**Background**

A distributor of packaging equipment leases machines to small depots. These wrap too many pallets to do it by hand, but in too many places for a fixed station. It needs a self-propelled pallet stretch wrapper: a battery machine that drives round a standing load and winds film on it. It will take about 1,000 a year.

**Goals**

- Wrap loads of 600 x 600, 1,200 x 800 and 1,200 x 1,000 mm, up to 1.7 m high, unattended and without tracks or floor marks.
- Travel at up to 65 m/min.
- Lean on a straight load face with no more than 200 N, so that light loads stay put.
- On touching a person at full speed, stop without pressing harder than 400 N. Anything that descends must stop on a foot.
- Wrap for 5 hours on one charge, and charge from a 120 or 230 V socket.
- Let one person walk it from load to load with no more than 100 N of hand force.
- Let the distributor's fitters service it on site with hand tools and trade-stock wearing parts.

**Constraints**

- Film rolls: 500 mm wide, 76 mm core, up to 300 mm across and 20 kg.
- Supply 24 V; installed drive power 0.9 kW.
- Pass doorways 1.5 m wide and 2.6 m high, steered straight.
- Length no more than 2.2 m in wrapping trim, steered straight, with a full roll.
- Mass no more than 500 kg with a full roll.
- Dry indoor concrete floors. It must not tip on a 5 degree slope with a full roll at its highest.
- EN 415-6 for pallet wrapping machines and ISO 13850 for the emergency stop.
- Factory cost no more than EUR 4,000.

**Design reasoning**

**Following a box without a track**

The cart must find its own way round three footprints. Powered steering with distance sensors would do it, but it adds a motor, sensors and a controller to a machine with a EUR 4,000 limit. I let the load steer. A 300 mm air tyre on an arm runs along the load's face and is fixed to the steering member; a tension spring turns the steering in when the face ends.

The wheelbase is 645 mm and the inward lock 36 degrees, so the cart turns about a point 645 / tan 36 = 888 mm from its centre line. By my path layout, rolled without slip, the flank passes the corner of a 600 mm square load at 58 mm and of a 1,200 x 800 pallet at 79 mm.

The spring has 5 mm wire, 35 mm mean diameter and 56 coils, which gives 2.6 N/mm. Steered straight it is stretched 147 mm: 382 N at 169 mm from the kingpin, or 65 N m. The tyre stands 403 mm ahead of the kingpin, so it leans on the load with 160 N. An eye bolt can stretch the spring another 20 mm for a rough floor. Its thread alone would allow 45 mm, and the tyre would then lean with 209 N, so a 25 mm sleeve under the front nut ends the tightening sooner.

In that turn the driven wheels, 309 mm either side of centre, run on radii of 579 and 1,197 mm. A solid axle would scrub. Two motors would need matched control, so I buy one axle with a differential, a 700 W motor and a spring-applied brake. Its 72 N m gives 576 N at the 250 mm wheels. Rolling takes about 80 N and the film up to 340 N, which this covers; starting 415 kg at 0.5 m/s2 adds 208 N for a moment, within the axle's 180 N m peak. U-shaped hangers of 10 mm plate carry the axle under a 15 mm deck.

**Weight behind the axle**

The roll hangs 512 mm behind the driven axle, so something heavy must stand ahead of it. Two 40 kg gel batteries do that on the deck, centred 243 mm ahead. Lithium cells would be lighter and dearer, and I would then have to add ballast. The blocks stand side by side, which keeps the wheelbase short and the cart's 1,942 mm inside the 2.2 m limit. The front wheels still carry only about a fifth of the weight, by estimate, and this is why the drive's ramps are held to 0.5 m/s2.

**Carrying film to the top of the load**

The film stands from 60 to 560 mm above the floor, and 1,370 mm of lift brings its top to 1,930 mm. A one-piece mast is 2,293 mm high with its beacon, so it passes the doorway and a telescopic one is not needed. It is 3 mm S235, laser-cut and bent to a 230 x 140 lipped channel, with the rollers running inside. Six M10 bolts hold it to a 12 mm bulkhead.

A strap winch would go slack if the carriage landed on something. A chain fixed to the carriage at both ends cannot. I allow 900 N for a carriage of about 50 kg with a full roll, plus friction. At the sprocket's 30.5 mm pitch radius that is 27 N m, and at 76 mm/s it is 68 W. Through a self-locking worm of about 35 % efficiency this takes 195 of the motor's 200 W, so its current must be measured with a full roll; the worm holds the load without a brake. The weight, at most 347 mm behind the chain, puts 490 x 347 / 585 = 290 N on each pair of polyamide rollers.

For the film I compare a powered pre-stretch head with a plain braked spindle. Pre-stretch saves film but needs another motor and geared rollers; cost decides for the brake. The roll stands on a bearing cone, and a rod comes down from the brake into its core. A cam lever pulls up a disc that swells a rubber ring in the core. The rod, a 42CrMo4 tube of 25 mm with a 13 mm bore, lifts 120 mm and hangs on a screw by a ring groove, so both hands are free for the roll.

**Stopping within the bumper**

At 65 m/min, or 1.08 m/s, the bumper needs 15 mm to trip its switches, the contactor and brake take 50 ms or 54 mm, and braking takes about 172 mm: 241 mm together. Foam that squeezes by 60 % would have to be 400 mm thick. I use a hollow polyurethane hoop with a 6 mm wall. With a whole top flange it would fold for 237 mm before the flange meets the tiller's foot: 4 mm too few. A notch 170 mm wide in the flange lets it fold for 268 mm. Its ends swing on two pins, so a push on nose or flank turns a cam and opens a switch. Under the carriage a contact pad that opens at 50 N stops the descent.

**What 1,000 a year allows**

Frames, brackets and mast are laser-cut, bent and welded S235, powder coated, with no tooling of their own. Pins and spindle pieces are turned. Body and hood are vacuum-formed ABS: injection tools for covers this size would not pay at this volume, and painted steel would dent. Forming asks for draft, rounded edges and routed openings. The hoop is the exception and is injection-moulded, because its folding force depends on an even wall.

Drives, wheels, chain, bearings, switches, charger and motor controllers are trade items. Four leads reach the tiller and bumper through a kingpin bored 20 mm. The carriage's lead runs in an energy chain, the other mast leads climb inside the channel.

**Order of building and mending**

The welded and coated frames come first, then axle and wheels, steering, spring and skirts. The mast follows with its lift drive. The carriage drops in from the top; the chain is closed through a hand hole in the mast's front, and the cover strip goes on last. Electrics, batteries, body and hood follow, then bumper, tiller, feeler wheel and film spindle.

For service the hood lifts off two magnets, and fuses and plugs pull out upward beneath it. Three screws free a skirt, and the wheel then comes out sideways.

**Against the brief**

- Three footprints: to be tested; the flank clearances are from layout.
- Load height: met, film top at 1,930 mm.
- 65 m/min: met, 83 rpm on a 250 mm wheel.
- Lean on the load: not shown yet; 160 N as delivered. With the spring tightened by the 20 mm that the sleeve allows, it is 167 x 2.6 x 169 / 403 = 182 N, without any initial tension in the coils or the tolerance of their rate. The spring's drawing must limit both.
- 400 N on a person: missed at the feeler, whose tyre and arm stand outside the hoop and trip no switch: they need a guard that trips the stop and, like the hoop, yields for at least 241 mm. To be tested at the notched hoop, also with the tiller lowered, since its stem then dips behind the hoop's nose; I estimate 350 N. Foot protection: missed beside the pad, which is 112 mm wide under a roll of up to 300 mm. The roll's edge comes down to 60 mm above the floor and senses nothing, so the pad must reach under the whole roll, and then be tested.
- Five hours: to be tested. The batteries hold 3.1 kWh; using 80 % allows a mean of 500 W, and I expect nearly that. If wrapping cycles draw more, it needs larger batteries.
- 120 or 230 V charging, 24 V and 0.9 kW: met.
- Hand force: missed with the grip held more than 900 mm above the floor, and not shown below that, as the sums omit the front wheels' scrub and the spring's tolerance. Lifting the folded tiller takes 76 N m / 1.0 m = 76 N. With a tiller of 0.75 m, holding the steering straight against the spring would take 120 N with the grip at 835 mm, and full outward lock 110 N even at 710 mm. So the tiller measures 1.0 m from hinge to grip: a grip at 835 mm stands 1.0 m ahead of the kingpin, and full outward lock with the spring tightened takes 250 x 2.6 x 0.142 / 1.0 = 92 N. At 900 mm the grip stands 0.93 m ahead, and it takes 99 N. The spring therefore needs a release that slackens it for walking.
- Film roll: met; 175 mm from spindle to upright for a 150 mm radius.
- Doorway: met, 1,263 mm wide and 2,293 mm high with the carriage down. Raised, the cam lever reaches 2,550 mm.
- Length: met, 1,942 mm; the tyre's front lies 82 mm behind the hoop's, so the feeler guard may stand no more than 258 + 82 = 340 mm ahead of the tyre. Mass: met, 395 kg, or at most 415 kg with a full roll.
- Slope of 5 degrees: to be tested; I estimate 12 degrees.
- Dry indoor floors: met, with coated steel and sealed bearings.
- Hand-tool service and EN 415-6: to be tested on the first machine. ISO 13850: missed, as the plate behind the stop button is bare aluminium and must be yellow.
- Cost: not costed; a priced parts list must settle it before release. Load-led steering, the plain film brake, vacuum-formed covers and the bought axle serve it.

Three weak spots remain. With an almost empty roll and the brake at 15 N m, the film pulls with 340 N. About 160 N of that bends the rod at its groove, 430 mm up, to some 130 MPa at every turn. The groove's corners have 2 mm radii, but it needs an endurance test. If it breaks, a raised roll can fall, so the rod is quenched and tempered 42CrMo4, which is stronger than C45. It is blackened, as zinc plating could make it brittle. The hoop's nose may creep down by about 14 of its 20 mm over the floor, reckoned without the notch, so the notched hoop's creep must be measured. The mast is an open channel, so its twist under film pull must be measured.

The model below still lacks the larger foot pad, the spring's release, the yellow stop plate and the feeler guard, whose shape, mounting and switches have to be worked out. Next:

1. Draw and test the feeler guard, the larger foot pad and the spring's release, and test hoop and rod: release waits for them.
2. Measure the forces on load and hand: release waits for these too.

design.py (build123d, millimetres) builds the pieces and their assembly, and ends with product, the parts list, where each made piece names the folder of its shop programs. Its other words: bodies: what moves as one, the first standing still; joins: how the copies of a body hold; joints: a tree, each at 0 in the pose drawn; stops: copies that meet at the end of a range; couples: gears, screws, belts and cables; followers: pushed along until they touch; rolls: how it runs on the floor; springs: their two ends; cables: drawn only; order: each copy with the way it comes from, and how far; show: about six seconds of the product at work; along: threaded on before the wire is fixed; slings: cloth or cord fast to two bodies; carries: the load of its use; yearly: how many are made in a year; spec: the ratings, loads, sizes and flows of such a product; drives: what moves each axis; tools: tool points with their payload; unit: two parts of one bought reducer or screw. Part 1 of 5:

FILE: design.py
import math
from functools import cache

from build123d import *


# Self-propelled pallet stretch wrapper. x runs forward from the mast's rear face, y to the cart's left, z up from the floor.

X, Y, Z = Vector(1, 0, 0), Vector(0, 1, 0), Vector(0, 0, 1)
SIDES = (1, -1)
CLEAR = {3: 3.4, 4: 4.5, 5: 5.5, 6: 6.6, 8: 9, 10: 11, 12: 13.5}  # clearance holes, ISO 273
LEAD = 0.5  # lead-in chamfer
CIRCLIP = {15: (14.3, 1), 16: (15.2, 1), 20: (19, 1.2), 35: (33, 1.5)}  # DIN 471: groove diameter, ring thickness
CIRCLIP_RING = {15: (3.6, 2.2, 1.7, 3.4, 3.3), 16: (3.7, 2.2, 1.7, 3.4, 3.3), 20: (4, 2.6, 2, 4, 3.6), 35: (5.6, 3.9, 2.5, 5, 5)}  # lug height, ring width, plier hole, lug width, gap
GROOVE_PLAY = 0.1
SEAT_TIGHT = 0.02  # bearing seats, N7
HEX_BAR = 19  # across flats: studs and pins are turned from it, so that a spanner holds them
BUSH_D, BUSH_L, BUSH_FLANGE, BUSH_WALL = 18, 12, 24, 1  # flanged composite bush for a 16 mm pin
RIVET_HOLE, RIVET_HEAD, RIVET_L = 9, 1.5, 16  # blind rivet nut M6 with a flat head

# Chassis
DECK_Z, DECK_T, DECK_HALF, DECK_REAR = 258, 15, 358, 120
DECK_SHOULDER, DECK_NOSE, DECK_NOSE_HALF = 738, 1000, 210
DECK_TOP = DECK_Z + DECK_T
FRAME_T, FRAME_R = 8, 12
SKIRT_Z, SKIRT_TOP, SKIRT_REAR, SKIRT_FRONT, SKIRT_HALF, SKIRT_INNER = 30, 170, 118, 690, 362, 119
SKIRT_SCREW_XS, SKIRT_SCREW_Z, ARCH_GAP = (440, 632), 97, 11
CARRIER_REAR, CARRIER_Z, REAR_LUG_Y, REAR_LUG_W = 410, 70, 200, 60
CROSS_X, CROSS_Z, CROSS_NOTCH = 522, 40, (-195, -105, 195)
BULKHEAD_T, BULKHEAD_HALF, BULKHEAD_Z = 12, 130, (70, 535)
GUSSET_Y, GUSSET_RUN, GUSSET_DROP, GUSSET_TOE = 105, 50, 170, 12
HANGER_Y, HANGER_SPAN, HANGER_W, HANGER_T, PAD_RISE, PAD_BOLT = 225, 170, 50, 10, 37, 44
POST_D, POSTS = 20, [(x, s * 310) for x in (222, 676) for s in SIDES]
DECK_CABLE, CABLE_BUSH_D = (443, 322), 22

# Drive axle and wheels
AXLE_X, WHEEL_D, WHEEL_W, WHEEL_Y, RIM_D = 265, 250, 70, 274, 190
AXLE_Z = WHEEL_D / 2
HUB_Y, STUD_PCD, HUB_SPIGOT, DISC_T = 284, 90, 63, 6  # three M10 studs on a 90 circle
CASE_Y, CASE_W, MOTOR_TILT = -60, 70, 25
PINION_R, COUNTER_R, COUNTER_PINION_R, CROWN_R = 9, 45, 10, 60  # pitch radii of the 30:1 gearing
COUNTER_OFFSET = CROWN_R + COUNTER_PINION_R
MOTOR_OFFSET = COUNTER_OFFSET + COUNTER_R + PINION_R
MOTOR_D, MOTOR_L, PARK_D, PARK_L = 114, 175, 100, 40
FREE_W, FREE_T, FREE_L, FREE_SWING = 20, 6, 380, 10  # the brake's hand release

# Steering: u runs forward from the kingpin and v to the left
KINGPIN_X, LOCK_IN, LOCK_OUT = 910, 36, 30
KINGPIN_D, KINGPIN_BORE, KINGPIN_COLLAR, KINGPIN_SPIGOT, KINGPIN_THREAD = 30, 20, 40, 32, 14
BOSS_D, BOSS_BORE, BOSS_Z, BOSS_L = 80, 55, 190, 120
SPACER_TUBE = (31, 38)
B6206, B6907, B6202 = (30, 62, 16), (35, 55, 10), (15, 35, 11)  # ball bearings: bore, outside, width
PLATE_Z, PLATE_T, PLATE_R, SPINE_U = 138, 12, 165, 225
PLATE_TOP = PLATE_Z + PLATE_T
STOP_R, STOP_PIN_D, STOP_NECK, STOP_COLLAR, STOP_Z = 120, 40, 30, (36, 4), 128
STOP_SLEEVE_D, STOP_SLEEVE_L, STOP_PLAY = 50, 24, 3
FENDER_R, FENDER_T, FENDER_U, FENDER_END, FENDER_TAIL = 365, 3, 40, 162, 25
CHEEK_V, CHEEK_REAR, CHEEK_Z, CHEEK_TOP = 36, -60, 35, 155
CHEEK_LEAD, LEAD_HOLE_D = (110, 115), 14
CASTOR_D, CASTOR_W, CASTOR_HUB, CASTOR_AXLE, CASTOR_SPACER = 125, 50, 60, 20, 8
CASTOR_GROUND = CASTOR_AXLE - 0.04
CASTOR_V = CHEEK_V + FRAME_T + CASTOR_SPACER
SPRING_POST, SPRING_POST_D, SPRING_NECK, SPRING_Z = (12, -170), 20, 12, 226
SPRING_D, SPRING_WIRE, SPRING_COILS, SPRING_FREE = 40, 5, 56, 350
ANCHOR_X, ANCHOR_W, ANCHOR_EDGE = 352, 50, 16
EYE_BOLT_X, EYE_BOLT_L, EYE_BOLT_HOLE, EYE_BOLT_HEAD, EYE_BOLT_T = 433, 100, 10, 20, 12  # DIN 444; its nuts draw the spring up to 20 further
EYE_SLEEVE = (11, 16, 25)  # without it they would draw the spring 45 further, and the feeler would lean too hard on the load

# Bumper
HOOP_U, HOOP_R, HOOP_FLARE, HOOP_END, HOOP_Z, HOOP_TOP, HOOP_FLANGE, HOOP_FLANGE_T, HOOP_EDGE = 328, 305, 11, 60, 20, 120, 54, 4, 9
HOOP_WALL = 6  # it keeps the overhanging nose off the floor
HOOP_NOTCH = (282, 85)  # reach from the middle of the hoop's arc, and half width: the flange clears the tiller's foot and its nut
DRAFT = 1
VBAR_W, VBAR_H, VBAR_WALL, VBAR_U, VBAR_SWEEP, VBAR_Z, VBAR_L = 25, 40, 2, 190, 17, 74, 258
BLOCK_W, BLOCK_Z, PIVOT_D, PIVOT_PLAY = 30, (54, 100), 16, 0.4
EAR_T, EAR_X, EAR_H, EAR_Z, EAR_SCREWS, EAR_SWING = 6, (-45, 40), 80, 70, [(20, -26), (20, 26), (-30, 0)], 45
HOOP_WASHER = (6.4, 18, 1.6)
TRIP_CAM_R, TRIP_LIFT, TRIP_RAMP, TRIP_ROLLER, TRIP_HORN, TRIP_NECK = 32, 3, 35, 10, 12, 60
TAB_R, TAB_T, TAB_H, TRIP_THREAD = 50, 6, 20, 12

# Tiller
HINGE_U, HINGE_Z, HINGE_D, TILLER_FOLD = 300, 125, 16, 82
FRICTION_D, HINGE_HEAD, HINGE_STUB, HINGE_SPACER, DISC_SPRING_H = 58, 6, 16, (17, 20), 1.6
FOOT_T, FOOT_HALF, FOOT_WEB, FOOT_BACK, FOOT_Z = 6, 57, 36, -33, (-65, 35)
BAR_W, BAR_H, BAR_WALL, BAR_START, KNEE_Z, KNEE_ANGLE = 50, 25, 3, -55, 667, 45  # the grip is 1000 from the hinge
HEAD_START, HEAD_L, HEAD_W, HEAD_H, HEAD_WALL, LID_T, BUTTON_V = 326, 178, 100, 40, 2, 3, 24
GRIP_D, GRIP_WALL, GRIP_R, GRIP_SPAN, GRIP_OUT = 18, 1.5, 36, 146, 88
LID_SCREWS = (26, 84)
LID_SEAT_T, LID_SEAT_WINDOW = 4, (26, 70)
SENSOR_Z, SENSOR_GAP, SENSOR_L, SENSOR_TAB_U, SENSOR_TAB_H = 20, 1, 50, -22, 20  # from the hinge

# Feeler: its arm runs along -x from the pin. Its lead over the rear axle sets how far the flank passes a corner of the load:
# 79 from a 1200 x 800 pallet, 101 from 1200 x 1000, and 58 from 800 x 600 and 600 x 600.
FEELER_UV, FEELER_ANGLE = (403, -738), -45
ARM_W, ARM_H, ARM_WALL, ARM_ROOT, ARM_BOLTS = 50, 40, 4, -690, (-665, -590)
ARM_SPACER = (11, 16)
STEP_LOW, STEP_HIGH, STEP_T = (-364, -232), (-262, -188), 4
REACH_Z, REACH_T, REACH_TIP, SLIT_W, SLIT_SCREW = 252, 15, 36, 3, 24
FEELER_PIN_D, FEELER_PIN_TOP, FEELER_SEAT, FEELER_DROP = 25, 313, 20, 40
TYRE_D, TYRE_W, TYRE_Z, TYRE_RIM, TYRE_HUB = 300, 120, 105, 152, 70
FEELER_RISE = REACH_Z - TYRE_Z - TYRE_W / 2

# Mast and lift
MAST_D, MAST_HALF, MAST_Z, MAST_L, MAST_T, LIP_Y = 140, 115, 75, 2100, 3, 70
MAST_TOP, MAST_MID = MAST_Z + MAST_L, MAST_Z + MAST_L / 2
MAST_BOLT_Y, MAST_BOLT_ZS, MAST_BAR = 50, (120, 215, 515), (210, 30, 10)
MAST_BOLTS = [(s * MAST_BOLT_Y, z) for z in MAST_BOLT_ZS for s in SIDES]
MAST_CABLE_Y, MAST_CABLE_Z = 90, 485
CLIP_X, CLIP_Y, CLIPS = 130, 80, [(1, 680), (1, 1250), (1, 1950), (-1, 680), (-1, 1150)]
LEAD_HOLES = [(-1, 117, 680), (-1, 117, 1365), (1, 113, 1520)]
GUARD_Y, GUARD_T = (62, 84), 2.5  # black strips narrow the mast's slots to 10, which keeps fingers from the chain
STRIP_HALF, STRIP_T, STRIP_FLANGE, STRIP_TAB, STRIP_SCREW_Y, LIP_SCREW_Y, END_SCREW = 52, 2, 14, 38, 30, 92, 19
CAP_T, CAP_DROP, CAP_FLANGE_HALF = 6, 29, 107
HAND_HOLE, HAND_HOLE_Z, HAND_COVER, HAND_SCREWS = (110, 120), 670, (130, 170), (80, 146)  # in the front wall, behind the hood
RIB_Y, RIB_DROP = 19, 50
ANGLE_LEG, ANGLE_T, ANGLE_L, PLUG_PITCH, PLUG_WELDS = 30, 3, 2030, 280, 8
ROLLER_D, ROLLER_PLAY, ROLLER_Y, ROLLER_W, ROLLER_RING, ROLLER_ZS, STUD_D = 50, 3, 85.5, 23.5, 14, (150, 735), 15
STUD_TAIL, STUD_HOLE, STUD_RELIEF = 17, 12.2, (9.4, 3)
ANGLE_X = MAST_T + ROLLER_D + ROLLER_PLAY
ROLLER_XS = (ANGLE_X - ROLLER_D / 2, MAST_T + ROLLER_D / 2)  # the overhang presses the lower pair on the guide angles, the upper on the lips
PAD_D, PAD_T, PAD_STUD, PAD_PLAY, PAD_X, PAD_ZS = 30, 10, 60, 0.3, 28, (205, 680)  # side pads, set to the mast's walls as the carriage goes in
BUFFER_D, BUFFER_H, BUFFER_X, BUFFER_Y = 25, 30, 30, 57
LIFT = 1370
CHAIN_PITCH, CHAIN_ROLLER, CHAIN_INNER, CHAIN_WIDE, CHAIN_H, CHAIN_PIN, CHAIN_LINKS, TEETH = 12.7, 8.51, 7.75, 14.5, 11.8, 4.45, 282, 15  # ISO 606 08B-1
CHAIN_X, SPROCKET_Z, SHAFT_D, SHAFT_SHOULDER, SHAFT_HOLE = 100, 370, 20, 25, 50
PITCH_R = CHAIN_PITCH / 2 / math.sin(math.pi / TEETH)
CHAIN_C = (CHAIN_LINKS - TEETH) / 2 * CHAIN_PITCH
IDLER_Z = SPROCKET_Z + CHAIN_C
FORK_W, FORK_H, FORK_WALL, FORK_L, FORK_RISE, FORK_HOLE, FORK_SOCKET = 30, 120, 3, 36, 15, 12.5, 23
WORM_R, WORM_WHEEL_R, WORM_RATIO, GEARBOX_MID, LIFT_MOTOR = 8, 32, 100, 45, (-232, -62)
GEARBOX_SCREWS = [(s * 45, z) for z in (-48, 92) for s in SIDES]
HITCH_T, HITCH_LINKS, HITCH_HOLE, HITCH_EDGE = 6, (9, 12), 4.5, 7.5
BEACON_AT, BEACON_D, BEACON_H, BEACON_BASE, BEACON_SCREW = (86, 64), 92, 112, 18, 30

# Switch rails and switches
RAIL_W, RAIL_H, RAIL_T, RAIL_SLOT = 40, 20, 2.5, 25
RAIL_X, RAIL_Z, RAIL_SCREWS = 76, (215, 1777), (MAST_MID - 555, MAST_MID, MAST_MID + 555)
NUT_W, NUT_L, NUT_T, NUT_PITCH = 33, 44, 6, 24
SWITCH_ZS, SWITCH_DEEP, SWITCH_MOUNT, LEVER_L, LEVER_ROLLER, LEVER_SWING = (215, 1601), 30, 20, 75, 18, 25
SWITCH_PITCH, SWITCH_HOLE = 20, 4.3  # EN 50047: two M4 side by side
CAM_Y, CAM_TIP, BRACKET_T = 175, 18, 3
CAM_Z = (SWITCH_ZS[0] - LEVER_L * math.sin(math.radians(LEVER_SWING)) + LEVER_ROLLER / 2, SWITCH_ZS[1] - LIFT + LEVER_L * math.sin(math.radians(LEVER_SWING)) - LEVER_ROLLER / 2)
CAM_SCREWS = (208, 238)
EYE_RAIL_Z, EYE_RAIL_SCREWS, EYE_Z, EYE_H, EYE_Y, EYE_KNOB_Z, EYE_PITCH = (470, 995), (690, 960), 615, 60, 185, 505, 36

DRAG_Y, DRAG_W, DRAG_H, DRAG_PITCH, DRAG_R, DRAG_X, DRAG_LOW = 143, 40, 20, 30, 85, 113, 695
DRAG_FIXED_Z, DRAG_MOVING_Z, DRAG_TONGUE, DRAG_SCREW = 1410, 937, 56, 11
DRAG_BRACKET_H, DRAG_BRACKET_LEG, DRAG_BRACKET_SCREW = 62, 42, 18

# Carriage and film spindle
UPRIGHT_X, UPRIGHT_D, CARRIAGE_HALF, CARRIAGE_T = -47, 50, 60, 3
UPRIGHT_FRONT = UPRIGHT_X + UPRIGHT_D / 2
SOLE_Z, SOLE_T, SOLE_END = 25, 15, -300
MAT_T, MAT_INSET = 12, 4  # safety pad under the sole
TOP_ARM_Z, TOP_ARM_TOP, TOP_ARM_END, GLAND_AT = 997, 1056, -312, (-60, 1032)
SLIDER_T, SLIDER_FRONT, SLIDER_LUG, SLIDER_LUG_Z, BRIDGE_Z = 6, 52, 112, (455, 550), (230, 650)
SLIDER_Z = (MAST_Z + CAP_T + BUFFER_H, MAST_TOP - BUFFER_H - LIFT)
SLIDER_STEP = 12  # room under the cap's flap when the buffer gives
SPINDLE_X, ROD_D, ROD_Z, ROD_LIFT, KEYWAY_W, KEYWAY_DEEP = -247, 25, 552, 120, 6, 3
ROD_GROUND = ROD_D - 0.08
NECK_R = 2  # corners of the rod's ring groove, which the film's pull bends at every turn
CORE_BORE, CORE_D, CORE_Z, FILM_D, FILM_Z = 76, 88, (56, 572), 155, (60, 560)  # 76 mm film core
CONE_FLANGE, CONE_Z, CORE_FIT = 100, (44, 100), 75.7
CAP_FLANGE, CAP_H, CAP_DISH, CAP_SCREW_Z = 92, 26, (80, 5), 10
CAP_PILOT, CAP_MANDREL, CAP_SPIGOT, CAP_BORE, ROD_BORE = 8, 60, 32, 20, 13
RING_FREE, RING_BITE, DISC_H, DISC_SPIGOT, DRAW_L = (75, 30), 0.2, 10, 10, 625
BRAKE_D, HOUSING_FLANGE, HOUSING_D, HOUSING_DROP, BRAKE_PCD = 110, 8, 66, 44, 90
MAGNET_H, MAGNET_BORE, AIR_GAP, ARMATURE_T, ARMATURE_PCD = 22, 62, 0.2, 6, 82
MAGNET_PILOT, DIAPHRAGM_T, GAP_SHIM = 2, 0.6, (35, 45, 0.5)  # the shim is chosen to give the air gap
HUB_D, HUB_TOP, HUB_NECK, HUB_SCREW_Z = 105, 1138, 40, 1116
SPOT_D, SPOT_DEEP = 16, 1  # flat seat for the dog screw's lock nut
MAGNET_Z = TOP_ARM_TOP + HOUSING_FLANGE
HUB_Z = MAGNET_Z + MAGNET_H + AIR_GAP + ARMATURE_T + DIAPHRAGM_T
BRAKE_BOX_X, CAM_R, CAM_THROW, CAM_SWING, SPINDLE_TURN, CLAMP_Z, CLAMP_TURN = -170, 18, 3, 100, 65, 652, 142
CAM_PAST, CAM_SEAT, CAM_SHANK = 10, (36, 4), 45  # shut, the cam stands past centre
BRAKE_LEAD_D, GLAND_HOLE, LEVER_GRIP = 18, 12.2, (40, 100)
LEVER_D, LEVER_END = 14, 85  # the grip is pressed on

# Body and hood
BODY_REAR, BODY_HALF, BODY_SHOULDER, BODY_NOSE, NOSE_HALF = 113, 369, 752, 1075, 187  # at the trim strip
BODY_Z, BODY_TOP, TRIM_Z, NOSE_CREASE, NOSE_SLOPE, BODY_EDGE, BODY_WALL = 175, 565, 302, 742, 28, 11, 3.4
TRIM_H, TRIM_T = 15, 6
ARCH_R, ARCH_Z, ARM_NOTCH_Z, MAST_GAP = 152, 108, 247, 7
CURB_GAP, CURB_H, CURB_DRAFT, CURB_ROOT, OPENING_INSET, OPENING_FRONT, OPENING_CORNER = 10.5, 20, 6, 8, 40, 691, 55
CATCH, CATCH_AT, STRIKE_T, STRIKE_L, STRIKE_H = (50, 15, 6), (500, 324), 2, 80, 18
VENT, VENT_DROP, VENT_PITCH, VENTS = (160, 6), 30, 16, 5  # 47 cm2 at the top of the hood's rear slope, in front of the mast
HATCH_S, HATCH_RECESS, HATCH_DEPTH, HATCH, HATCH_T, HATCH_SCREWS = 186, (284, 308), 10, (248, 272), 5, (216, 240)
WINDOW, WINDOW_S, RECESS_R = (192, 124), 42, 8
HOOD_X, HOOD_HALF, HOOD_LIP, HOOD_TOP_X, HOOD_TOP_HALF, HOOD_TOP, HOOD_EDGE, HOOD_WALL = (177, 721), 355, 612, (256, 636), 134, 835, 9, 3.3
PANEL_S, PANEL_RECESS, PANEL_FLOOR, PANEL_DEPTH = 154, (350, 278), (316, 234), 12
PANEL, PANEL_T, PANEL_SCREWS, PANEL_WINDOW, PANEL_GRID = (306, 226), 2, (280, 198), (246, 196), (66, 72)
ESTOP_X, ESTOP_PLATE, ESTOP_SCREWS, HOLE_22, HOLE_10, GAUGE_HOLE = 446, (126, 96), 102, 22.3, 10.2, (10, 28)  # 22 mm control-station holes
HANDLE_Y, HANDLE_Z, HANDLE_SPAN = 266, 596, 94
LAMP_HOLE, LAMP_PITCH, LAMP_DROP = 6, 28, 25
LOOM_D, LOOM_CLAMP_T, LOOM_CLAMP_REACH = 8, 0.8, 13

# Batteries and electrics
BATTERY, BATTERY_X, BATTERY_GAP, POLE_X, TRAY_T, TRAY_H = (345, 172, 285), 508, 3, 140, 2, 32
BATTERY_TOP = DECK_TOP + TRAY_T + BATTERY[2]
TIE_Y, TIE_W, TIE_T = 192, 40, 6
EPLATE_X, EPLATE_Y, EPLATE_T, EPLATE_H, EPLATE_FOOT, EPLATE_BOLTS = (275, 682), 210, 6, 275, 87, [(295, 285), (570, 285)]
# Units on the electrical plate: middle x, middle z, length, height, depth, and the x and z of each terminal
TRACTION_DRIVE = (380, 365, 150, 100, 55, {"plus": (420, 330), "minus": (400, 360), "motor plus": (439, 385), "motor minus": (447, 362), "brake": (443, 406), "lift plus": (385, 400), "lift minus": (350, 385), "control": (320, 400)})
LIFT_DRIVE = (365, 458, 110, 70, 40, {"plus": (368, 440), "minus": (335, 440), "motor plus": (322, 470), "motor minus": (322, 456), "control": (405, 440)})
CONTACTOR = (520, 345, 60, 60, 55, {"in": (537, 330), "out": (503, 330), "coil": (540, 358)})
# The plugs and fuses stand along the plate's top edge and pull out upward, through the opening under the hood
SERVICE_Z, SERVICE_H = 522, 36
HOOD_SOCKET = (314, SERVICE_Z, 50, SERVICE_H, 30, {"panel": (302, 531), "stop": (326, 513)})
LIFT_FUSE = (379, SERVICE_Z, 22, SERVICE_H, 30, {"in": (384, 531), "out": (374, 513)})
CONTROL_FUSE = (430, SERVICE_Z, 22, SERVICE_H, 30, {"in": (430, 531), "out": (430, 513)})
FUSE = (490, SERVICE_Z, 40, SERVICE_H, 35, {"in": (502, 513), "out": (478, 513), "charger": (502, 531), "board": (478, 531)})
PLUG = (574, SERVICE_Z, 70, SERVICE_H, 20, {"pack plus": (600, 522), "pack minus": (586, 522), "plus": (552, 513), "minus": (568, 513), "charger": (568, 531), "board": (552, 531)})
CHARGER_PLUG = (653, SERVICE_Z, 30, SERVICE_H, 30, {"plus": (646, 532), "minus": (646, 518), "interlock": (660, 512)})
HOOD_PLUG_H = 35
TERMINAL_D, TERMINAL_H = 10, 6
BOARD_AT, BOARD, BOARD_T, STANDOFF_H, HEADER_H = (572, 445), (190, 100), 1.6, 10, 9
BOARD_HOLES = [(k * (BOARD[0] / 2 - 5), s * (BOARD[1] / 2 - 5)) for k in (-1, 0, 1) for s in SIDES]
# Headers on the logic board: x, y, poles
HEADERS = {"panel": (-52, 36, 15), "stop": (-7, 36, 6), "beacon": (14, 36, 2), "carriage": (37, 36, 7), "limits": (66, 36, 4),
           "charger": (-83, -36, 2), "bumper": (-60, -36, 8), "tiller": (-25, -36, 8), "supply": (-2, -36, 2), "coil": (14, -36, 4), "traction": (42, -36, 6), "lift": (69, -36, 5)}


def at(x=0, y=0, z=0, up=Z, along=None):
    """A place: its origin, its z axis, and its x axis."""
    up = Vector(up)
    return Plane((x, y, z), x_dir=along or (Y if abs(up.X) > 0.9 else X), z_dir=up).location


def polar(r, degrees):
    return r * math.cos(math.radians(degrees)), r * math.sin(math.radians(degrees))


def tan(degrees):
    return math.tan(math.radians(degrees))


def corners(w, h):
    return [(a * w / 2, b * h / 2) for a in SIDES for b in SIDES]


def mirrored(half):
    """A closed outline from its half on the +y side."""
    return [*half, *[(x, -y) for x, y in reversed(half)]]


def block(xs, ys, zs, mode=Mode.ADD):
    with Locations((sum(xs) / 2, sum(ys) / 2, sum(zs) / 2)):
        Box(abs(xs[1] - xs[0]), abs(ys[1] - ys[0]), abs(zs[1] - zs[0]), mode=mode)


def peg(d, start, end, mode=Mode.ADD):
    start, end = Vector(start), Vector(end)
    with Locations(Plane((start + end) / 2, z_dir=end - start).location):
        Cylinder(d / 2, (end - start).length, mode=mode)


def bore(d, start, end):
    peg(d, start, end, Mode.SUBTRACT)


def outline(points, plane=Plane.XY, r=0):
    with BuildSketch(plane) as sketch:
        with BuildLine():
            Polyline(*points, close=True)
        make_face()
        if r:
            fillet(sketch.vertices(), r)
    return sketch.sketch


def slab(points, thickness, plane=Plane.XY, r=0, mode=Mode.ADD):
    extrude(outline(points, plane, r), amount=thickness, dir=plane.z_dir, mode=mode)


def turned(profile, r=0, mode=Mode.ADD):
    """Revolves a closed profile of (diameter, z) about the z axis."""
    revolve(outline([(d / 2, z) for d, z in profile], Plane.XZ, r), axis=Axis.Z, mode=mode)


def circles(points, d):
    """Holes in a sketch."""
    with Locations(*points):
        Circle(d / 2, mode=Mode.SUBTRACT)


def fold(points, t, r, length, plane=Plane.XY):
    """Sheet of thickness t along a centre line, bent with the inside radius r."""
    line = [Vector(p) for p in points]
    ways = [(b - a).normalized() for a, b in zip(line, line[1:])]
    mitres = [Z.cross(a + b) / (1 + a.dot(b)) * t / 2 for a, b in zip(ways[:1] + ways, ways + ways[-1:])]
    with BuildSketch(plane) as section:
        with BuildLine():
            Polyline(*[p + m for p, m in zip(line, mitres)], *[p - m for p, m in zip(line, mitres)][::-1], close=True)
        make_face()
        for p, m, a, b in zip(line[1:], mitres[1:], ways, ways[1:]):
            inward = m if a.cross(b).Z > 0 else -m
            for corner, radius in ((p + inward, r), (p - inward, r + t)):
                fillet(section.vertices().sort_by_distance(corner)[0], radius)
    extrude(section.sketch, amount=length, dir=plane.z_dir)


def tube(w, h, wall, start, end, mitres=(0, 0)):
    """Box tube along z, w along x; a mitre moves its end by tan x."""
    with BuildSketch(Plane.XY.offset(start - w)) as section:
        RectangleRounded(w, h, 1.5 * wall)
        RectangleRounded(w - 2 * wall, h - 2 * wall, 0.5 * wall, mode=Mode.SUBTRACT)
    extrude(section.sketch, amount=end - start + 2 * w)
    split(bisect_by=Plane((0, 0, start), z_dir=(-tan(mitres[0]), 0, 1)))
    split(bisect_by=Plane((0, 0, end), z_dir=(tan(mitres[1]), 0, -1)))


def clip_groove(d, z, way=1):
    """Profile points of a circlip's groove that starts at z."""
    root, t = CIRCLIP[round(d)]
    return [(d, z), (root, z), (root, z + way * (t + GROOVE_PLAY)), (d, z + way * (t + GROOVE_PLAY))]


def shaft_end(d, z, way=1, lead=LEAD):
    """Profile points of a chamfered shaft end."""
    return [(d, z - way * lead), (d - 2 * lead, z), (0, z)]


def hexagon(across, z0, z1, mode=Mode.ADD):
    with BuildSketch(Plane.XY.offset(z0)) as sketch:
        RegularPolygon(across / 2, 6, major_radius=False)
    extrude(sketch.sketch, amount=z1 - z0, mode=mode)


# Frames of the moving groups
STEER = Location((KINGPIN_X, 0, 0), (0, 0, -LOCK_IN))
TILLER = STEER * Pos(HINGE_U, 0, HINGE_Z)
KNEE = TILLER * Pos(FOOT_WEB - BAR_H / 2, 0, KNEE_Z) * Rot(0, -KNEE_ANGLE, 0)
FEELER = STEER * Location((*FEELER_UV, 0), (0, 0, FEELER_ANGLE))
SPINDLE = Location((SPINDLE_X, 0, 0), (0, 0, SPINDLE_TURN))
DOG = SPINDLE * Rot(0, 0, -90)
AXLE = Pos(AXLE_X, 0, AXLE_Z)
NOSE = at(NOSE_CREASE, 0, BODY_TOP, up=(tan(NOSE_SLOPE), 0, 1), along=Y) * Pos(0, -HATCH_S, 0)
HOOD_MID, LIP_IN = sum(HOOD_X) / 2, (HOOD_LIP - BODY_TOP) * tan(DRAFT)
HOOD_SIDE = at(HOOD_MID, HOOD_HALF - LIP_IN, HOOD_LIP, up=(0, HOOD_TOP - HOOD_LIP, HOOD_HALF - LIP_IN - HOOD_TOP_HALF), along=-X) * Pos(0, PANEL_S, 0)
HOOD_FRONT = at(HOOD_X[1] - (HANDLE_Z - BODY_TOP) * tan(DRAFT), HANDLE_Y, HANDLE_Z, up=(1, 0, tan(DRAFT)), along=Y)
HOOD_REAR = at(HOOD_TOP_X[0], 0, HOOD_TOP, up=(HOOD_LIP - HOOD_TOP, 0, HOOD_TOP_X[0] - HOOD_X[0] - LIP_IN), along=-Y)


def spot(frame, *point):
    return (frame * Pos(*point)).position


def way(frame, *direction):
    return spot(frame, *direction) - frame.position


SPRING_HOOK = spot(STEER, *SPRING_POST, SPRING_Z)
SPRING_ENDS = (Vector(EYE_BOLT_X + (EYE_BOLT_HOLE - SPRING_WIRE) / 2 - 1.3, SPRING_HOOK.Y, SPRING_Z), SPRING_HOOK + X * (SPRING_NECK + SPRING_WIRE) / 2)
SPRING_L = (SPRING_ENDS[1] - SPRING_ENDS[0]).length
MOTOR_AT, COUNTER_AT = polar(MOTOR_OFFSET, MOTOR_TILT), polar(COUNTER_OFFSET, MOTOR_TILT)
FREE_PIVOT = spot(AXLE, MOTOR_AT[0], CASE_Y + CASE_W / 2 + MOTOR_L + PARK_L, MOTOR_AT[1])


# Chassis

def make_deck():
    notch = MAST_D + BULKHEAD_T
    slot = FREE_W / 2 + FREE_W / 2 / math.cos(math.radians(FREE_SWING)) + (DECK_TOP - FREE_PIVOT.Z) * tan(FREE_SWING)
    with BuildPart() as deck:
        with BuildSketch():
            add(outline(mirrored([(notch, BULKHEAD_HALF), (DECK_REAR, BULKHEAD_HALF), (DECK_REAR, DECK_HALF - FRAME_R), (DECK_REAR + FRAME_R, DECK_HALF), (DECK_SHOULDER, DECK_HALF), (DECK_NOSE, DECK_NOSE_HALF)])))
            circles([(KINGPIN_X, 0)], BOSS_D + 0.2)
            circles([(KINGPIN_X - STOP_R, 0)], STOP_PIN_D + 0.2)
            circles([DECK_CABLE], CABLE_BUSH_D)
            with Locations((FREE_PIVOT.X - FREE_W / 2, FREE_PIVOT.Y + FREE_T / 2)):  # its ends stop the brake's release lever
                Rectangle(slot, DECK_T + 1, align=(Align.MIN, Align.CENTER), mode=Mode.SUBTRACT)
            circles([*EPLATE_BOLTS, *[(BATTERY_X, s * TIE_Y) for s in SIDES]], 8)
        extrude(amount=DECK_T)
    return deck.part


def make_left_skirt():
    """Three screws hold it. Taken off, it frees the wheel, which leaves through the body's arch; the right one also frees the steering spring's nuts."""
    x, y = SKIRT_REAR + FRAME_T / 2, SKIRT_HALF - FRAME_T / 2
    with BuildPart() as skirt:
        fold([(x, SKIRT_INNER), (x, y), (SKIRT_FRONT, y)], FRAME_T, FRAME_R, SKIRT_TOP - SKIRT_Z, Plane.XY.offset(SKIRT_Z))
        with BuildSketch(Plane.XZ.offset(-SKIRT_HALF)):  # fills the arch
            with Locations((AXLE_X, ARCH_Z)):
                Circle(ARCH_R - ARCH_GAP)
            add(outline([(0, SKIRT_TOP), (SKIRT_FRONT, SKIRT_TOP), (SKIRT_FRONT, DECK_Z), (0, DECK_Z)]), mode=Mode.INTERSECT)
        extrude(amount=FRAME_T)
        for x in SKIRT_SCREW_XS:
            bore(CLEAR[8], (x, SKIRT_HALF, SKIRT_SCREW_Z), (x, SKIRT_HALF - FRAME_T, SKIRT_SCREW_Z))
        bore(CLEAR[8], (SKIRT_REAR, REAR_LUG_Y, SKIRT_SCREW_Z), (SKIRT_REAR + FRAME_T, REAR_LUG_Y, SKIRT_SCREW_Z))
    return skirt.part


def make_right_skirt():
    return mirror(make_left_skirt(), Plane.XZ)


def hanging_plate(ends, screws):
    """Welded under the deck, and tapped for a skirt."""
    with BuildPart() as plate:
        with BuildSketch():
            add(outline([(ends[0], CARRIER_Z), (ends[1], CARRIER_Z), (ends[1], DECK_Z), (ends[0], DECK_Z)]))
            circles([(x, SKIRT_SCREW_Z) for x in screws], 8)
        extrude(amount=FRAME_T)
    return plate.part


def make_skirt_carrier():
    return hanging_plate((CARRIER_REAR, SKIRT_FRONT), SKIRT_SCREW_XS)


def make_skirt_lug():
    return hanging_plate((-REAR_LUG_W / 2, REAR_LUG_W / 2), [0])


def make_cross_plate():
    half, (y0, y1, z) = SKIRT_HALF - 2 * FRAME_T, CROSS_NOTCH
    with BuildPart() as plate:
        slab([(-half, CROSS_Z), (half, CROSS_Z), (half, DECK_Z), (y1, DECK_Z), (y1, z), (y0, z), (y0, DECK_Z), (-half, DECK_Z)], FRAME_T)
    return plate.part


def make_bulkhead():
    with BuildPart() as plate:
        with BuildSketch():
            add(outline(mirrored([(z, BULKHEAD_HALF) for z in BULKHEAD_Z]), r=FRAME_T).rotate(Axis.Z, 90))
            circles(MAST_BOLTS, 10)
            circles([(0, SPROCKET_Z)], SHAFT_HOLE)
            circles([(y, SPROCKET_Z + z) for y, z in GEARBOX_SCREWS], 8)
            circles([(s * MAST_CABLE_Y, MAST_CABLE_Z) for s in SIDES], CABLE_BUSH_D)
        extrude(amount=BULKHEAD_T)
    return plate.part


def make_gusset():
    with BuildPart() as gusset:
        slab([(0, -GUSSET_TOE), (0, -GUSSET_DROP), (GUSSET_TOE, -GUSSET_DROP), (GUSSET_RUN, -GUSSET_TOE), (GUSSET_RUN, 0), (GUSSET_TOE, 0)], FRAME_T)
    return gusset.part


def make_axle_hanger():
    half, rise = (HANGER_SPAN - HANGER_T) / 2, DECK_Z - AXLE_Z - PAD_RISE
    with BuildPart() as hanger:
        fold([(-half, rise), (-half, HANGER_T / 2), (half, HANGER_T / 2), (half, rise)], HANGER_T, FRAME_R, HANGER_W, Plane.XZ.offset(-HANGER_W / 2))
        for s in SIDES:
            bore(10, (s * PAD_BOLT, 0, 0), (s * PAD_BOLT, 0, HANGER_T))
    return hanger.part


def make_kingpin_boss():
    seat, deep = B6206[1] - SEAT_TIGHT, B6206[2]
    with BuildPart() as boss:
        half = [(BOSS_D, 1), (BOSS_D - 2, 0), (seat + 2, 0), (seat, 1), (seat, deep), (BOSS_BORE, deep)]
        turned([*half, *[(d, BOSS_L - z) for d, z in reversed(half)]])
    return boss.part


def make_stop_pin():
    """The rubber sleeve is stretched over its collar and stays on the neck."""
    collar, low = STOP_COLLAR
    with BuildPart() as pin:
        turned([*shaft_end(collar, 0, -1, 2)[::-1], (collar, low), (STOP_NECK, low), (STOP_NECK, low + STOP_SLEEVE_L), (STOP_PIN_D, low + STOP_SLEEVE_L), *shaft_end(STOP_PIN_D, DECK_TOP - STOP_Z, lead=1)])
    return pin.part


POST_L = BODY_TOP + CURB_H - BODY_WALL - DECK_TOP


def make_body_post():
    with BuildPart() as post:
        peg(POST_D, (0, 0, 0), (0, 0, POST_L))
        bore(8, (0, 0, POST_L), (0, 0, POST_L - 18))
        bore(6.8, (0, 0, POST_L), (0, 0, POST_L - 23))
    return post.part


def make_spring_anchor():
    half, drop = ANCHOR_W / 2, DECK_Z - SPRING_Z
    with BuildPart() as anchor:
        with BuildSketch():
            add(outline([(-half, drop), (-half, -ANCHOR_EDGE), (half, -ANCHOR_EDGE), (half, drop)]))
            circles([(0, 0)], CLEAR[10])
        extrude(amount=FRAME_T)
    return anchor.part


def make_eye_sleeve():
    """It stands under the eye bolt's front nut, which ends the spring's tightening when it reaches the end of the thread."""
    return sleeve(*EYE_SLEEVE)


def pan(length, width, height, t):
    """Sheet with four flaps bent up, its floor on z = 0; the long flaps close the corners."""
    for span, run, plane in ((length, width, Plane.XZ), (width, length, Plane.YZ)):
        half, flat = (span - t) / 2, run - 4 * t
        fold([(-half, height), (-half, t / 2), (half, t / 2), (half, height)], t, t, flat, plane.offset(-flat / 2))
    for s in SIDES:
        block((-length / 2, length / 2), (s * (width / 2 - t), s * width / 2), (2 * t, height))
        block((s * (length / 2 - t), s * length / 2), (1.2 * t - width / 2, width / 2 - 1.2 * t), (2 * t, height))


def make_battery_tray():
    with BuildPart() as tray:
        pan(BATTERY[0] + 2 * (BATTERY_GAP + TRAY_T), 2 * (BATTERY[1] + TRAY_T) + 3 * BATTERY_GAP, TRAY_H, TRAY_T)
    return tray.part


def make_battery_bar():
    with BuildPart() as bar:
        with BuildSketch():
            RectangleRounded(TIE_W, 2 * TIE_Y + 0.7 * TIE_W, 5)
            circles([(0, s * TIE_Y) for s in SIDES], CLEAR[8])
        extrude(amount=TIE_T)
    return bar.part


EPLATE_UNITS = (TRACTION_DRIVE, LIFT_DRIVE, CONTACTOR, HOOD_SOCKET, LIFT_FUSE, CONTROL_FUSE, FUSE, PLUG, CHARGER_PLUG)
UNIT_EAR = 8
UNIT_SCREWS = [(x + s * (length / 2 + UNIT_EAR), z) for x, z, length, *_ in EPLATE_UNITS for s in SIDES]
BOARD_SCREWS = [(BOARD_AT[0] + x, BOARD_AT[1] + z) for x, z in BOARD_HOLES]
EPLATE_FACE = EPLATE_Y + EPLATE_T


def make_electrical_plate():
    y = EPLATE_Y + EPLATE_T / 2
    with BuildPart() as plate:
        fold([(y, EPLATE_H), (y, EPLATE_T / 2), (EPLATE_Y + EPLATE_FOOT, EPLATE_T / 2)], EPLATE_T, 1.5 * EPLATE_T, EPLATE_X[1] - EPLATE_X[0], Plane.YZ.offset(EPLATE_X[0]))
        for point in EPLATE_BOLTS:
            bore(CLEAR[8], (*point, 0), (*point, EPLATE_T))
        for points, d in ((UNIT_SCREWS, 4), (BOARD_SCREWS, 3)):
            for x, z in points:
                bore(d, (x, EPLATE_Y, z - DECK_TOP), (x, EPLATE_FACE, z - DECK_TOP))
    return plate.part


def make_logic_board():
    with BuildPart() as board:
        with BuildSketch():
            Rectangle(*BOARD)
            circles(BOARD_HOLES, 3.2)
        extrude(amount=BOARD_T)
    return board.part


# Steering

ON_STEERING = Location((*FEELER_UV, 0), (0, 0, FEELER_ANGLE))
ARM_SCREWS = [tuple(spot(ON_STEERING, a, 0, 0))[:2] for a in ARM_BOLTS]
FENDER_START = math.degrees(math.acos((FENDER_U - FENDER_TAIL) / FENDER_R))


def make_steering_plate():
    """The stop sleeve runs clear of the slot's flanks, and meets only its ends."""
    short = math.degrees(STOP_PLAY / STOP_R)
    ear = [tuple(spot(ON_STEERING, a, b, 0))[:2] for a, b in ((ARM_ROOT - 5, -ARM_W / 2 - 8), (ARM_BOLTS[1] + 20, -ARM_W / 2 - 8), (ARM_BOLTS[1] + 20, ARM_W / 2 + 8))]
    with BuildPart() as plate:
        with BuildSketch():
            with BuildSketch(mode=Mode.PRIVATE) as fender:
                Circle(FENDER_R)
                add(outline([(0, 0), (FENDER_U, 0), (FENDER_U, 2 * FENDER_R), (-2 * FENDER_R, 2 * FENDER_R), polar(2 * FENDER_R, FENDER_END + 4)]), mode=Mode.INTERSECT)
            add(fender.sketch)
            Circle(PLATE_R)
            add(outline(mirrored([(0, CHEEK_V + 2 * FRAME_T), (SPINE_U, CHEEK_V + 2 * FRAME_T)])))
            add(outline([(-PLATE_R / 2, 0), *ear, (PLATE_R / 2, 0)]))
            with BuildLine(mode=Mode.PRIVATE) as track:
                CenterArc((0, 0), STOP_R, 180 - LOCK_OUT + short, LOCK_OUT + LOCK_IN - 2 * short)
            SlotArc(track.edge(), STOP_SLEEVE_D + 2 * STOP_PLAY, mode=Mode.SUBTRACT)
            circles([(0, 0)], KINGPIN_SPIGOT + 0.2)
            circles([SPRING_POST], SPRING_POST_D + 0.2)
            circles(ARM_SCREWS, 10)
        extrude(amount=PLATE_T)
    return plate.part


def make_fender():
    inside, wrap = FENDER_R - 2 * FENDER_T - 2, FENDER_END - FENDER_START
    with BuildPart() as band:
        with BuildSketch(Plane.XZ) as section:
            with Locations((inside, 0)):
                Rectangle(FENDER_T, PLATE_Z - SKIRT_Z, align=Align.MIN)
        revolve(axis=Axis.Z, revolution_arc=wrap)
        extrude(section.sketch, amount=FENDER_TAIL - 2, dir=-Y)
        extrude(section.sketch.rotate(Axis.Z, wrap), amount=FENDER_TAIL - 2, dir=Y.rotate(Axis.Z, wrap))
    return band.part


def make_cheek():
    """Its nose has a flat for each end of the tiller's travel."""
    hinge, top = Vector(HINGE_U, HINGE_Z), CHEEK_TOP - HINGE_Z
    nose = lambda x, z, turn=0: tuple(hinge + Vector(x, z).rotate(Axis.Z, -turn))[:2]
    with BuildPart() as cheek:
        with BuildSketch():
            with BuildLine():
                first, last = nose(FOOT_WEB - 2, 0, -20), nose(FOOT_WEB - 2, 0, TILLER_FOLD + 20)
                heel = nose(FOOT_WEB, FOOT_Z[0] - 6, TILLER_FOLD)
                Polyline(last, nose(FOOT_WEB, -top / 2, TILLER_FOLD), heel, (heel[0] - 10, VBAR_Z - VBAR_H / 2 - 2), (-CHEEK_REAR, CHEEK_Z), (CHEEK_REAR / 2, CHEEK_Z), (CHEEK_REAR, CASTOR_D / 2),
                         (CHEEK_REAR, PLATE_Z), (SPINE_U + 10, PLATE_Z), (SPINE_U + 25, CHEEK_TOP), nose(FOOT_WEB, top), nose(FOOT_WEB, top / 2), first)
                ThreePointArc(first, nose(FOOT_WEB - 2, 0, TILLER_FOLD / 2), last)
            make_face()
            circles([(0, CASTOR_D / 2)], CASTOR_AXLE)
            circles([(HINGE_U, HINGE_Z)], BUSH_D)
            circles([CHEEK_LEAD], LEAD_HOLE_D)
        extrude(amount=FRAME_T)
    return cheek.part


KINGPIN_SEAT = (BOSS_Z - PLATE_Z, BOSS_Z + BOSS_L - PLATE_Z)
KINGPIN_L = KINGPIN_SEAT[1] + KINGPIN_THREAD


def make_kingpin():
    low, high = KINGPIN_SEAT
    with BuildPart() as pin:
        turned([(KINGPIN_BORE, 0), (KINGPIN_SPIGOT - 2, 0), (KINGPIN_SPIGOT, 1), (KINGPIN_SPIGOT, PLATE_T), (KINGPIN_COLLAR, PLATE_T), (KINGPIN_COLLAR, low), (KINGPIN_D, low),
                (KINGPIN_D, high - 3), (KINGPIN_D - 2.4, high - 3), (KINGPIN_D - 2.4, high), (KINGPIN_D, high), *shaft_end(KINGPIN_D, KINGPIN_L, lead=1)[:2], (KINGPIN_BORE, KINGPIN_L)])
    return pin.part

def make_spring_post():
    hook = SPRING_Z - PLATE_Z
    with BuildPart() as post:
        turned([*shaft_end(SPRING_POST_D, 0, -1)[::-1], (SPRING_POST_D, hook - 3), (SPRING_NECK, hook - 3), (SPRING_NECK, hook + 3), (SPRING_POST_D, hook + 3), *shaft_end(SPRING_POST_D, hook + 10)])
    return post.part


FRONT_AXLE_HALF = CASTOR_V + CASTOR_HUB


def make_front_axle():
    with BuildPart() as axle:
        peg(CASTOR_GROUND, (0, 0, -FRONT_AXLE_HALF), (0, 0, FRONT_AXLE_HALF))
        for s in SIDES:
            bore(8, (0, 0, s * FRONT_AXLE_HALF), (0, 0, s * (FRONT_AXLE_HALF - 18)))
            bore(6.8, (0, 0, s * FRONT_AXLE_HALF), (0, 0, s * (FRONT_AXLE_HALF - 23)))
    return axle.part


def sleeve(inside, outside, length):
    with BuildPart() as part:
        turned([(inside, 0), (outside, 0), (outside, length), (inside, length)])
    return part.part


def make_kingpin_spacer():
    """The lock nut clamps both inner rings against it."""
    return sleeve(*SPACER_TUBE, BOSS_L - 2 * B6206[2])


def make_steering_spring():
    """Its coils are drawn as a tube; its length is taken between the middles of the hooks' wire."""
    eye = (SPRING_D - SPRING_WIRE) / 2
    with BuildPart() as spring:
        add(Pos(0, 0, 2 * eye - SPRING_WIRE) * sleeve(SPRING_D - 2 * SPRING_WIRE, SPRING_D, SPRING_L - 4 * eye + 2 * SPRING_WIRE))
        with Locations(*[at(z=z, up=Y) for z in (eye, SPRING_L - eye)]):
            Torus(eye, SPRING_WIRE / 2)
        block((-SPRING_D, SPRING_D), (-SPRING_D, SPRING_D), (0, SPRING_L), Mode.INTERSECT)
    return spring.part


# Bumper
# The hoop is a springy band whose ends swing on two upright pins. A push anywhere on nose, shoulder or flank swings a bracket,
# one way or the other, and lifts its switch out of the cam's notch: 5 degrees, 15 mm at the nose, about 170 N.
# The band then folds up, with about 230 N until the brackets reach their stops and 350 N where the cart stands, and goes solid on the tiller's foot after 268 mm.
# From 65 m/min the cart needs 15 mm to trip, 54 mm while contactor and brake drop out (50 ms), and 172 mm to brake (friction 0.6): 241 mm.

BARS = [at(VBAR_U, s * (CHEEK_V + FRAME_T), 0, Z, polar(1, s * (90 + VBAR_SWEEP))) for s in SIDES]
PIVOTS = [bar * Pos(VBAR_L + BLOCK_W / 2, 0, 0) for bar in BARS]
PIVOT_CLIP_Z = BLOCK_Z[0] - BUSH_WALL - PIVOT_PLAY
TRIP_Z, TRIP_ROLLER_R = BLOCK_Z[1] + BUSH_WALL + EAR_T / 2, TRIP_CAM_R + TRIP_ROLLER / 2 - TRIP_LIFT
EAR_OUT = Vector(*polar(1, 90 - HOOP_FLARE))


def hoop_wall(z):
    """How far the inside of the hoop's flank lies from its pivot, at this height."""
    return HOOP_R + (HOOP_TOP - z) * tan(DRAFT) - HOOP_WALL - (PIVOTS[0].position - X * HOOP_U).dot(EAR_OUT)


EAR_FOOT = PIVOTS[0].position + EAR_OUT * hoop_wall(EAR_Z)
EARS = [at(EAR_FOOT.X, s * EAR_FOOT.Y, EAR_Z, (-EAR_OUT.X, -s * EAR_OUT.Y, -tan(DRAFT)), polar(1, -s * HOOP_FLARE)) for s in SIDES]


def make_v_bar():
    with BuildPart() as bar:
        tube(VBAR_W, VBAR_H, VBAR_WALL, 0, VBAR_L, (VBAR_SWEEP, 0))
    return bar.part


def make_pivot_block():
    with BuildPart() as pivot:
        block((-BLOCK_W / 2, BLOCK_W / 2), (-BLOCK_W / 2, BLOCK_W / 2), BLOCK_Z)
        bore(BUSH_D, (0, 0, BLOCK_Z[0]), (0, 0, BLOCK_Z[1]))
    return pivot.part


def make_pivot_pin():
    shaft = PIVOT_D - 0.04  # bright bar, h9
    with BuildPart() as pin:
        turned([*shaft_end(shaft, PIVOT_CLIP_Z - 5, -1)[::-1], *clip_groove(shaft, PIVOT_CLIP_Z, -1)[::-1], *shaft_end(shaft, TRIP_Z + EAR_T / 2)])
    return pin.part


def make_bumper_cam():
    """Its x runs out along the V bar. The switch's roller centres it in the notch, and its horns stop on the switch's tab."""
    apex, neck = TRIP_ROLLER / 2 / math.cos(math.radians(TRIP_RAMP)) - TRIP_ROLLER_R, hoop_wall(TRIP_Z + EAR_T / 2) - EAR_T
    with BuildPart() as cam:
        with BuildSketch():
            Circle(TRIP_CAM_R)
            Rectangle(neck, TRIP_NECK, rotation=-VBAR_SWEEP - HOOP_FLARE, align=(Align.MIN, Align.CENTER))
            for s in SIDES:
                near, far = s * VBAR_W / 2, s * (VBAR_W / 2 + TRIP_HORN)
                add(outline([(0, near), (0, far), (-TAB_R, far), (-TAB_R, near)][::s]).rotate(Axis.Z, -s * EAR_SWING))
            add(outline([(apex, 0), *[(apex - 10 * tan(TRIP_RAMP), s * 10) for s in SIDES]]), mode=Mode.SUBTRACT)
            circles([(0, 0)], PIVOT_D + 0.2)
        extrude(amount=EAR_T)
    return cam.part


def make_bumper_bracket():
    with BuildPart() as bracket:
        with BuildSketch():
            add(outline(mirrored([(x, EAR_H / 2) for x in EAR_X]), r=EAR_T))
            circles(EAR_SCREWS, 6)
        extrude(amount=EAR_T)
    return bracket.part


def make_switch_tab():
    with BuildPart() as tab:
        with BuildSketch():
            Rectangle(VBAR_W, TAB_H)
            circles([(0, 0)], TRIP_THREAD)
        extrude(amount=TAB_T)
    return tab.part


def hoop_plan(r, end, z):
    with BuildSketch(Plane.XY.offset(z)) as plan:
        with BuildLine():
            u, v = polar(r, 90 - HOOP_FLARE)
            tail = v + (HOOP_U + u - end) * tan(HOOP_FLARE)
            ThreePointArc((HOOP_U + u, -v), (HOOP_U + r, 0), (HOOP_U + u, v))
            Polyline((HOOP_U + u, v), (end, tail), (end, -tail), (HOOP_U + u, -v))
        make_face()
    return plan.sketch


FORM_RUN_OUT = 10  # the forming tools run on past the trim line


@cache
def hoop_form(wall=0, flange=0):
    low, top, end = HOOP_Z - FORM_RUN_OUT, HOOP_TOP - flange, HOOP_END - 30 + wall
    with BuildPart() as form:
        loft([hoop_plan(HOOP_R - wall + (HOOP_TOP - low) * tan(DRAFT), end - 10, low), hoop_plan(HOOP_R - wall + flange * tan(DRAFT), end, top)], ruled=True)
        fillet(form.edges().group_by(Axis.Z)[-1], HOOP_EDGE - wall)
    return form.part


def make_hoop(ears=EARS):
    """Moulded in polyurethane of 60 Shore D, which springs back from being folded up."""
    inner, lean = HOOP_R - HOOP_FLANGE, 2 * HOOP_FLANGE_T * tan(DRAFT)
    reach, half = HOOP_NOTCH
    with BuildPart() as hoop:
        add(hoop_form())
        add(hoop_form(HOOP_WALL, HOOP_FLANGE_T), mode=Mode.SUBTRACT)
        split(bisect_by=Plane.XY.offset(HOOP_Z))
        split(bisect_by=Plane((HOOP_END, 0, HOOP_Z), z_dir=X - Z * tan(DRAFT)))
        loft([hoop_plan(inner - lean, 0, HOOP_TOP - 2 * HOOP_FLANGE_T), hoop_plan(inner, 0, HOOP_TOP)], ruled=True, mode=Mode.SUBTRACT)
        loft([outline(mirrored([(HOOP_U, half - k), (HOOP_U + reach - k, half - k)]), Plane.XY.offset(z), HOOP_EDGE) for k, z in ((lean, HOOP_TOP - 2 * HOOP_FLANGE_T), (0, HOOP_TOP))], ruled=True, mode=Mode.SUBTRACT)
        for ear in ears:
            for point in EAR_SCREWS:
                bore(CLEAR[6], spot(ear, *point, 1), spot(ear, *point, -2 * HOOP_WALL))
    return hoop.part


# Tiller

def make_tiller_foot():
    x, y = FOOT_WEB + FOOT_T / 2, FOOT_HALF - FOOT_T / 2
    with BuildPart() as foot:
        fold([(FOOT_BACK, y), (x, y), (x, -y), (FOOT_BACK, -y)], FOOT_T, FOOT_T + 1, FOOT_Z[1] - FOOT_Z[0], Plane.XY.offset(FOOT_Z[0]))
        fillet(foot.edges().filter_by(Axis.Y).group_by(Axis.X)[0], 20)
        bore(HINGE_D, (0, -FOOT_HALF, 0), (0, FOOT_HALF, 0))
    return foot.part


def make_tiller_pin():
    """Its nut draws the foot's sides onto the two friction washers; the shank ends short, so that the nut never seats on it."""
    shaft, shoulder = HINGE_D - 0.05, FOOT_HALF - 2
    with BuildPart() as pin:
        turned([(0, -FOOT_HALF), (shaft, -FOOT_HALF), *shaft_end(shaft, shoulder)[:2], (10, shoulder), *shaft_end(10, FOOT_HALF + HINGE_STUB, lead=1)])
        hexagon(HEX_BAR, -FOOT_HALF - HINGE_HEAD, -FOOT_HALF)
    return pin.part


def make_hinge_spacer():
    """It closes the friction stack between the cheeks."""
    return sleeve(*HINGE_SPACER, 2 * (CHEEK_V - BUSH_WALL))


def make_tiller_stem():
    with BuildPart() as stem:
        tube(BAR_H, BAR_W, BAR_WALL, BAR_START, KNEE_Z, (0, KNEE_ANGLE / 2))
    return stem.part


def make_tiller_neck():
    with BuildPart() as neck:
        tube(BAR_H, BAR_W, BAR_WALL, 0, HEAD_START, (-KNEE_ANGLE / 2, 0))
    return neck.part


def make_tiller_head():
    with BuildPart() as head:
        tube(HEAD_H, HEAD_W, HEAD_WALL, 0, HEAD_L)
    return head.part


def make_head_floor():
    with BuildPart() as plate:
        with BuildSketch():
            RectangleRounded(HEAD_H, HEAD_W, 1.5 * HEAD_WALL)
            SlotOverall(BAR_W - 12, BAR_H - 8, rotation=90, mode=Mode.SUBTRACT)
        extrude(amount=LID_T)
    return plate.part


def make_head_lid():
    with BuildPart() as plate:
        with BuildSketch():
            RectangleRounded(HEAD_H, HEAD_W, 1.5 * HEAD_WALL)
            circles([(0, s * BUTTON_V) for s in SIDES], 16)  # M16 x 1 push buttons
            circles(corners(*LID_SCREWS), CLEAR[4])
        extrude(amount=LID_T)
    return plate.part


def make_lid_seat():
    """Welded into the head's mouth."""
    with BuildPart() as seat:
        with BuildSketch():
            RectangleRounded(HEAD_H - 2 * HEAD_WALL - 0.2, HEAD_W - 2 * HEAD_WALL - 0.2, HEAD_WALL)
            RectangleRounded(*LID_SEAT_WINDOW, 6, mode=Mode.SUBTRACT)
            circles(corners(*LID_SCREWS), 4)
        extrude(amount=LID_SEAT_T)
    return seat.part


def make_sensor_tab():
    """Welded between the cheeks. Its sensor sees the stem only within 6 degrees of upright."""
    with BuildPart() as tab:
        with BuildSketch():
            Rectangle(2 * CHEEK_V, SENSOR_TAB_H)
            circles([(0, 0)], 8)
        extrude(amount=TAB_T)
    return tab.part


def make_loop_grip():
    with BuildPart() as grip:
        with BuildLine():
            FilletPolyline((0, -GRIP_SPAN / 2), (GRIP_OUT, -GRIP_SPAN / 2), (GRIP_OUT, GRIP_SPAN / 2), (0, GRIP_SPAN / 2), radius=GRIP_R)
        with BuildSketch(Plane((0, -GRIP_SPAN / 2, 0), z_dir=X)):
            Circle(GRIP_D / 2)
            Circle(GRIP_D / 2 - GRIP_WALL, mode=Mode.SUBTRACT)
        sweep()
    return grip.part


# Feeler

STEP_LEAN = math.degrees(math.atan2(STEP_HIGH[1] - STEP_LOW[1], REACH_Z - PLATE_TOP))
RAMP = Vector(STEP_HIGH[0] - STEP_LOW[0], 0, REACH_Z + REACH_T - PLATE_TOP - ARM_H)
RISER = Vector(STEP_HIGH[1] - STEP_LOW[1], 0, REACH_Z - PLATE_TOP)
ARM_END = STEP_LOW[1] + ARM_H / 2 * tan(STEP_LEAN) - STEP_T / math.cos(math.radians(STEP_LEAN))


def make_feeler_tube():
    """Along z, with x upward in the product."""
    with BuildPart() as arm:
        tube(ARM_H, ARM_W, ARM_WALL, ARM_ROOT, ARM_END, (0, STEP_LEAN))
        for a in ARM_BOLTS:
            bore(ARM_SPACER[1] + 0.2, (-ARM_H / 2, 0, a), (ARM_H / 2, 0, a))
    return arm.part


def make_arm_spacer():
    """The arm's bolt clamps through it, not through the hollow tube."""
    return sleeve(*ARM_SPACER, ARM_H)


def make_feeler_gusset():
    top = REACH_Z + REACH_T
    with BuildPart() as gusset:
        slab([(STEP_LOW[0], PLATE_TOP), (STEP_LOW[1], PLATE_TOP), (STEP_HIGH[1], REACH_Z), (STEP_HIGH[1], top), (STEP_HIGH[0], top), (STEP_LOW[0], PLATE_TOP + ARM_H)], STEP_T)
    return gusset.part


def make_feeler_ramp():
    with BuildPart() as strip:
        block((6, RAMP.length - 3), (-ARM_W / 2, ARM_W / 2), (0, STEP_T))
    return strip.part


def make_feeler_riser():
    with BuildPart() as strip:
        block((0, RISER.length - 2), (-ARM_W / 2, ARM_W / 2), (0, STEP_T))
    return strip.part


def make_feeler_bar(hole=FEELER_PIN_D):
    with BuildPart() as bar:
        with BuildSketch():
            add(outline(mirrored([(STEP_HIGH[0], ARM_W / 2), (REACH_TIP, ARM_W / 2)]), r=2))
            circles([(0, 0)], hole)
            with Locations((0, 0)):
                Rectangle(2 * REACH_TIP, SLIT_W, align=(Align.MIN, Align.CENTER), mode=Mode.SUBTRACT)
        extrude(amount=REACH_T)
        bore(CLEAR[8], (SLIT_SCREW, ARM_W / 2, REACH_T / 2), (SLIT_SCREW, 0, REACH_T / 2))
        bore(8, (SLIT_SCREW, 0, REACH_T / 2), (SLIT_SCREW, -ARM_W / 2, REACH_T / 2))
    return bar.part


def make_feeler_pin():
    low, high, shank = TYRE_Z - TYRE_HUB / 2, TYRE_Z + TYRE_HUB / 2, FEELER_PIN_D - 0.04  # bright bar, h9
    with BuildPart() as pin:
        turned([*shaft_end(FEELER_SEAT, low - 6, -1, 1)[::-1], *clip_groove(FEELER_SEAT, low, -1)[::-1], (FEELER_SEAT, high), (shank, high), *shaft_end(shank, FEELER_PIN_TOP, lead=1)])
    return pin.part


# Mast

MAST_SEAT, UPRIGHT_SEAT = MAST_HALF + RIVET_HEAD, CARRIAGE_HALF + RIVET_HEAD  # brackets stand on the heads of rivet nuts
DRAG_FIXED = Pos(DRAG_X + DRAG_H / 2, MAST_SEAT, DRAG_FIXED_Z + DRAG_TONGUE / 2)
DRAG_MOVING = Pos(DRAG_X - 2 * DRAG_R - DRAG_H / 2, UPRIGHT_SEAT, DRAG_MOVING_Z + DRAG_TONGUE / 2)
FIXED_SCREWS = [(DRAG_X + DRAG_H / 2 - 26, DRAG_FIXED.position.Z + s * DRAG_BRACKET_SCREW) for s in SIDES]
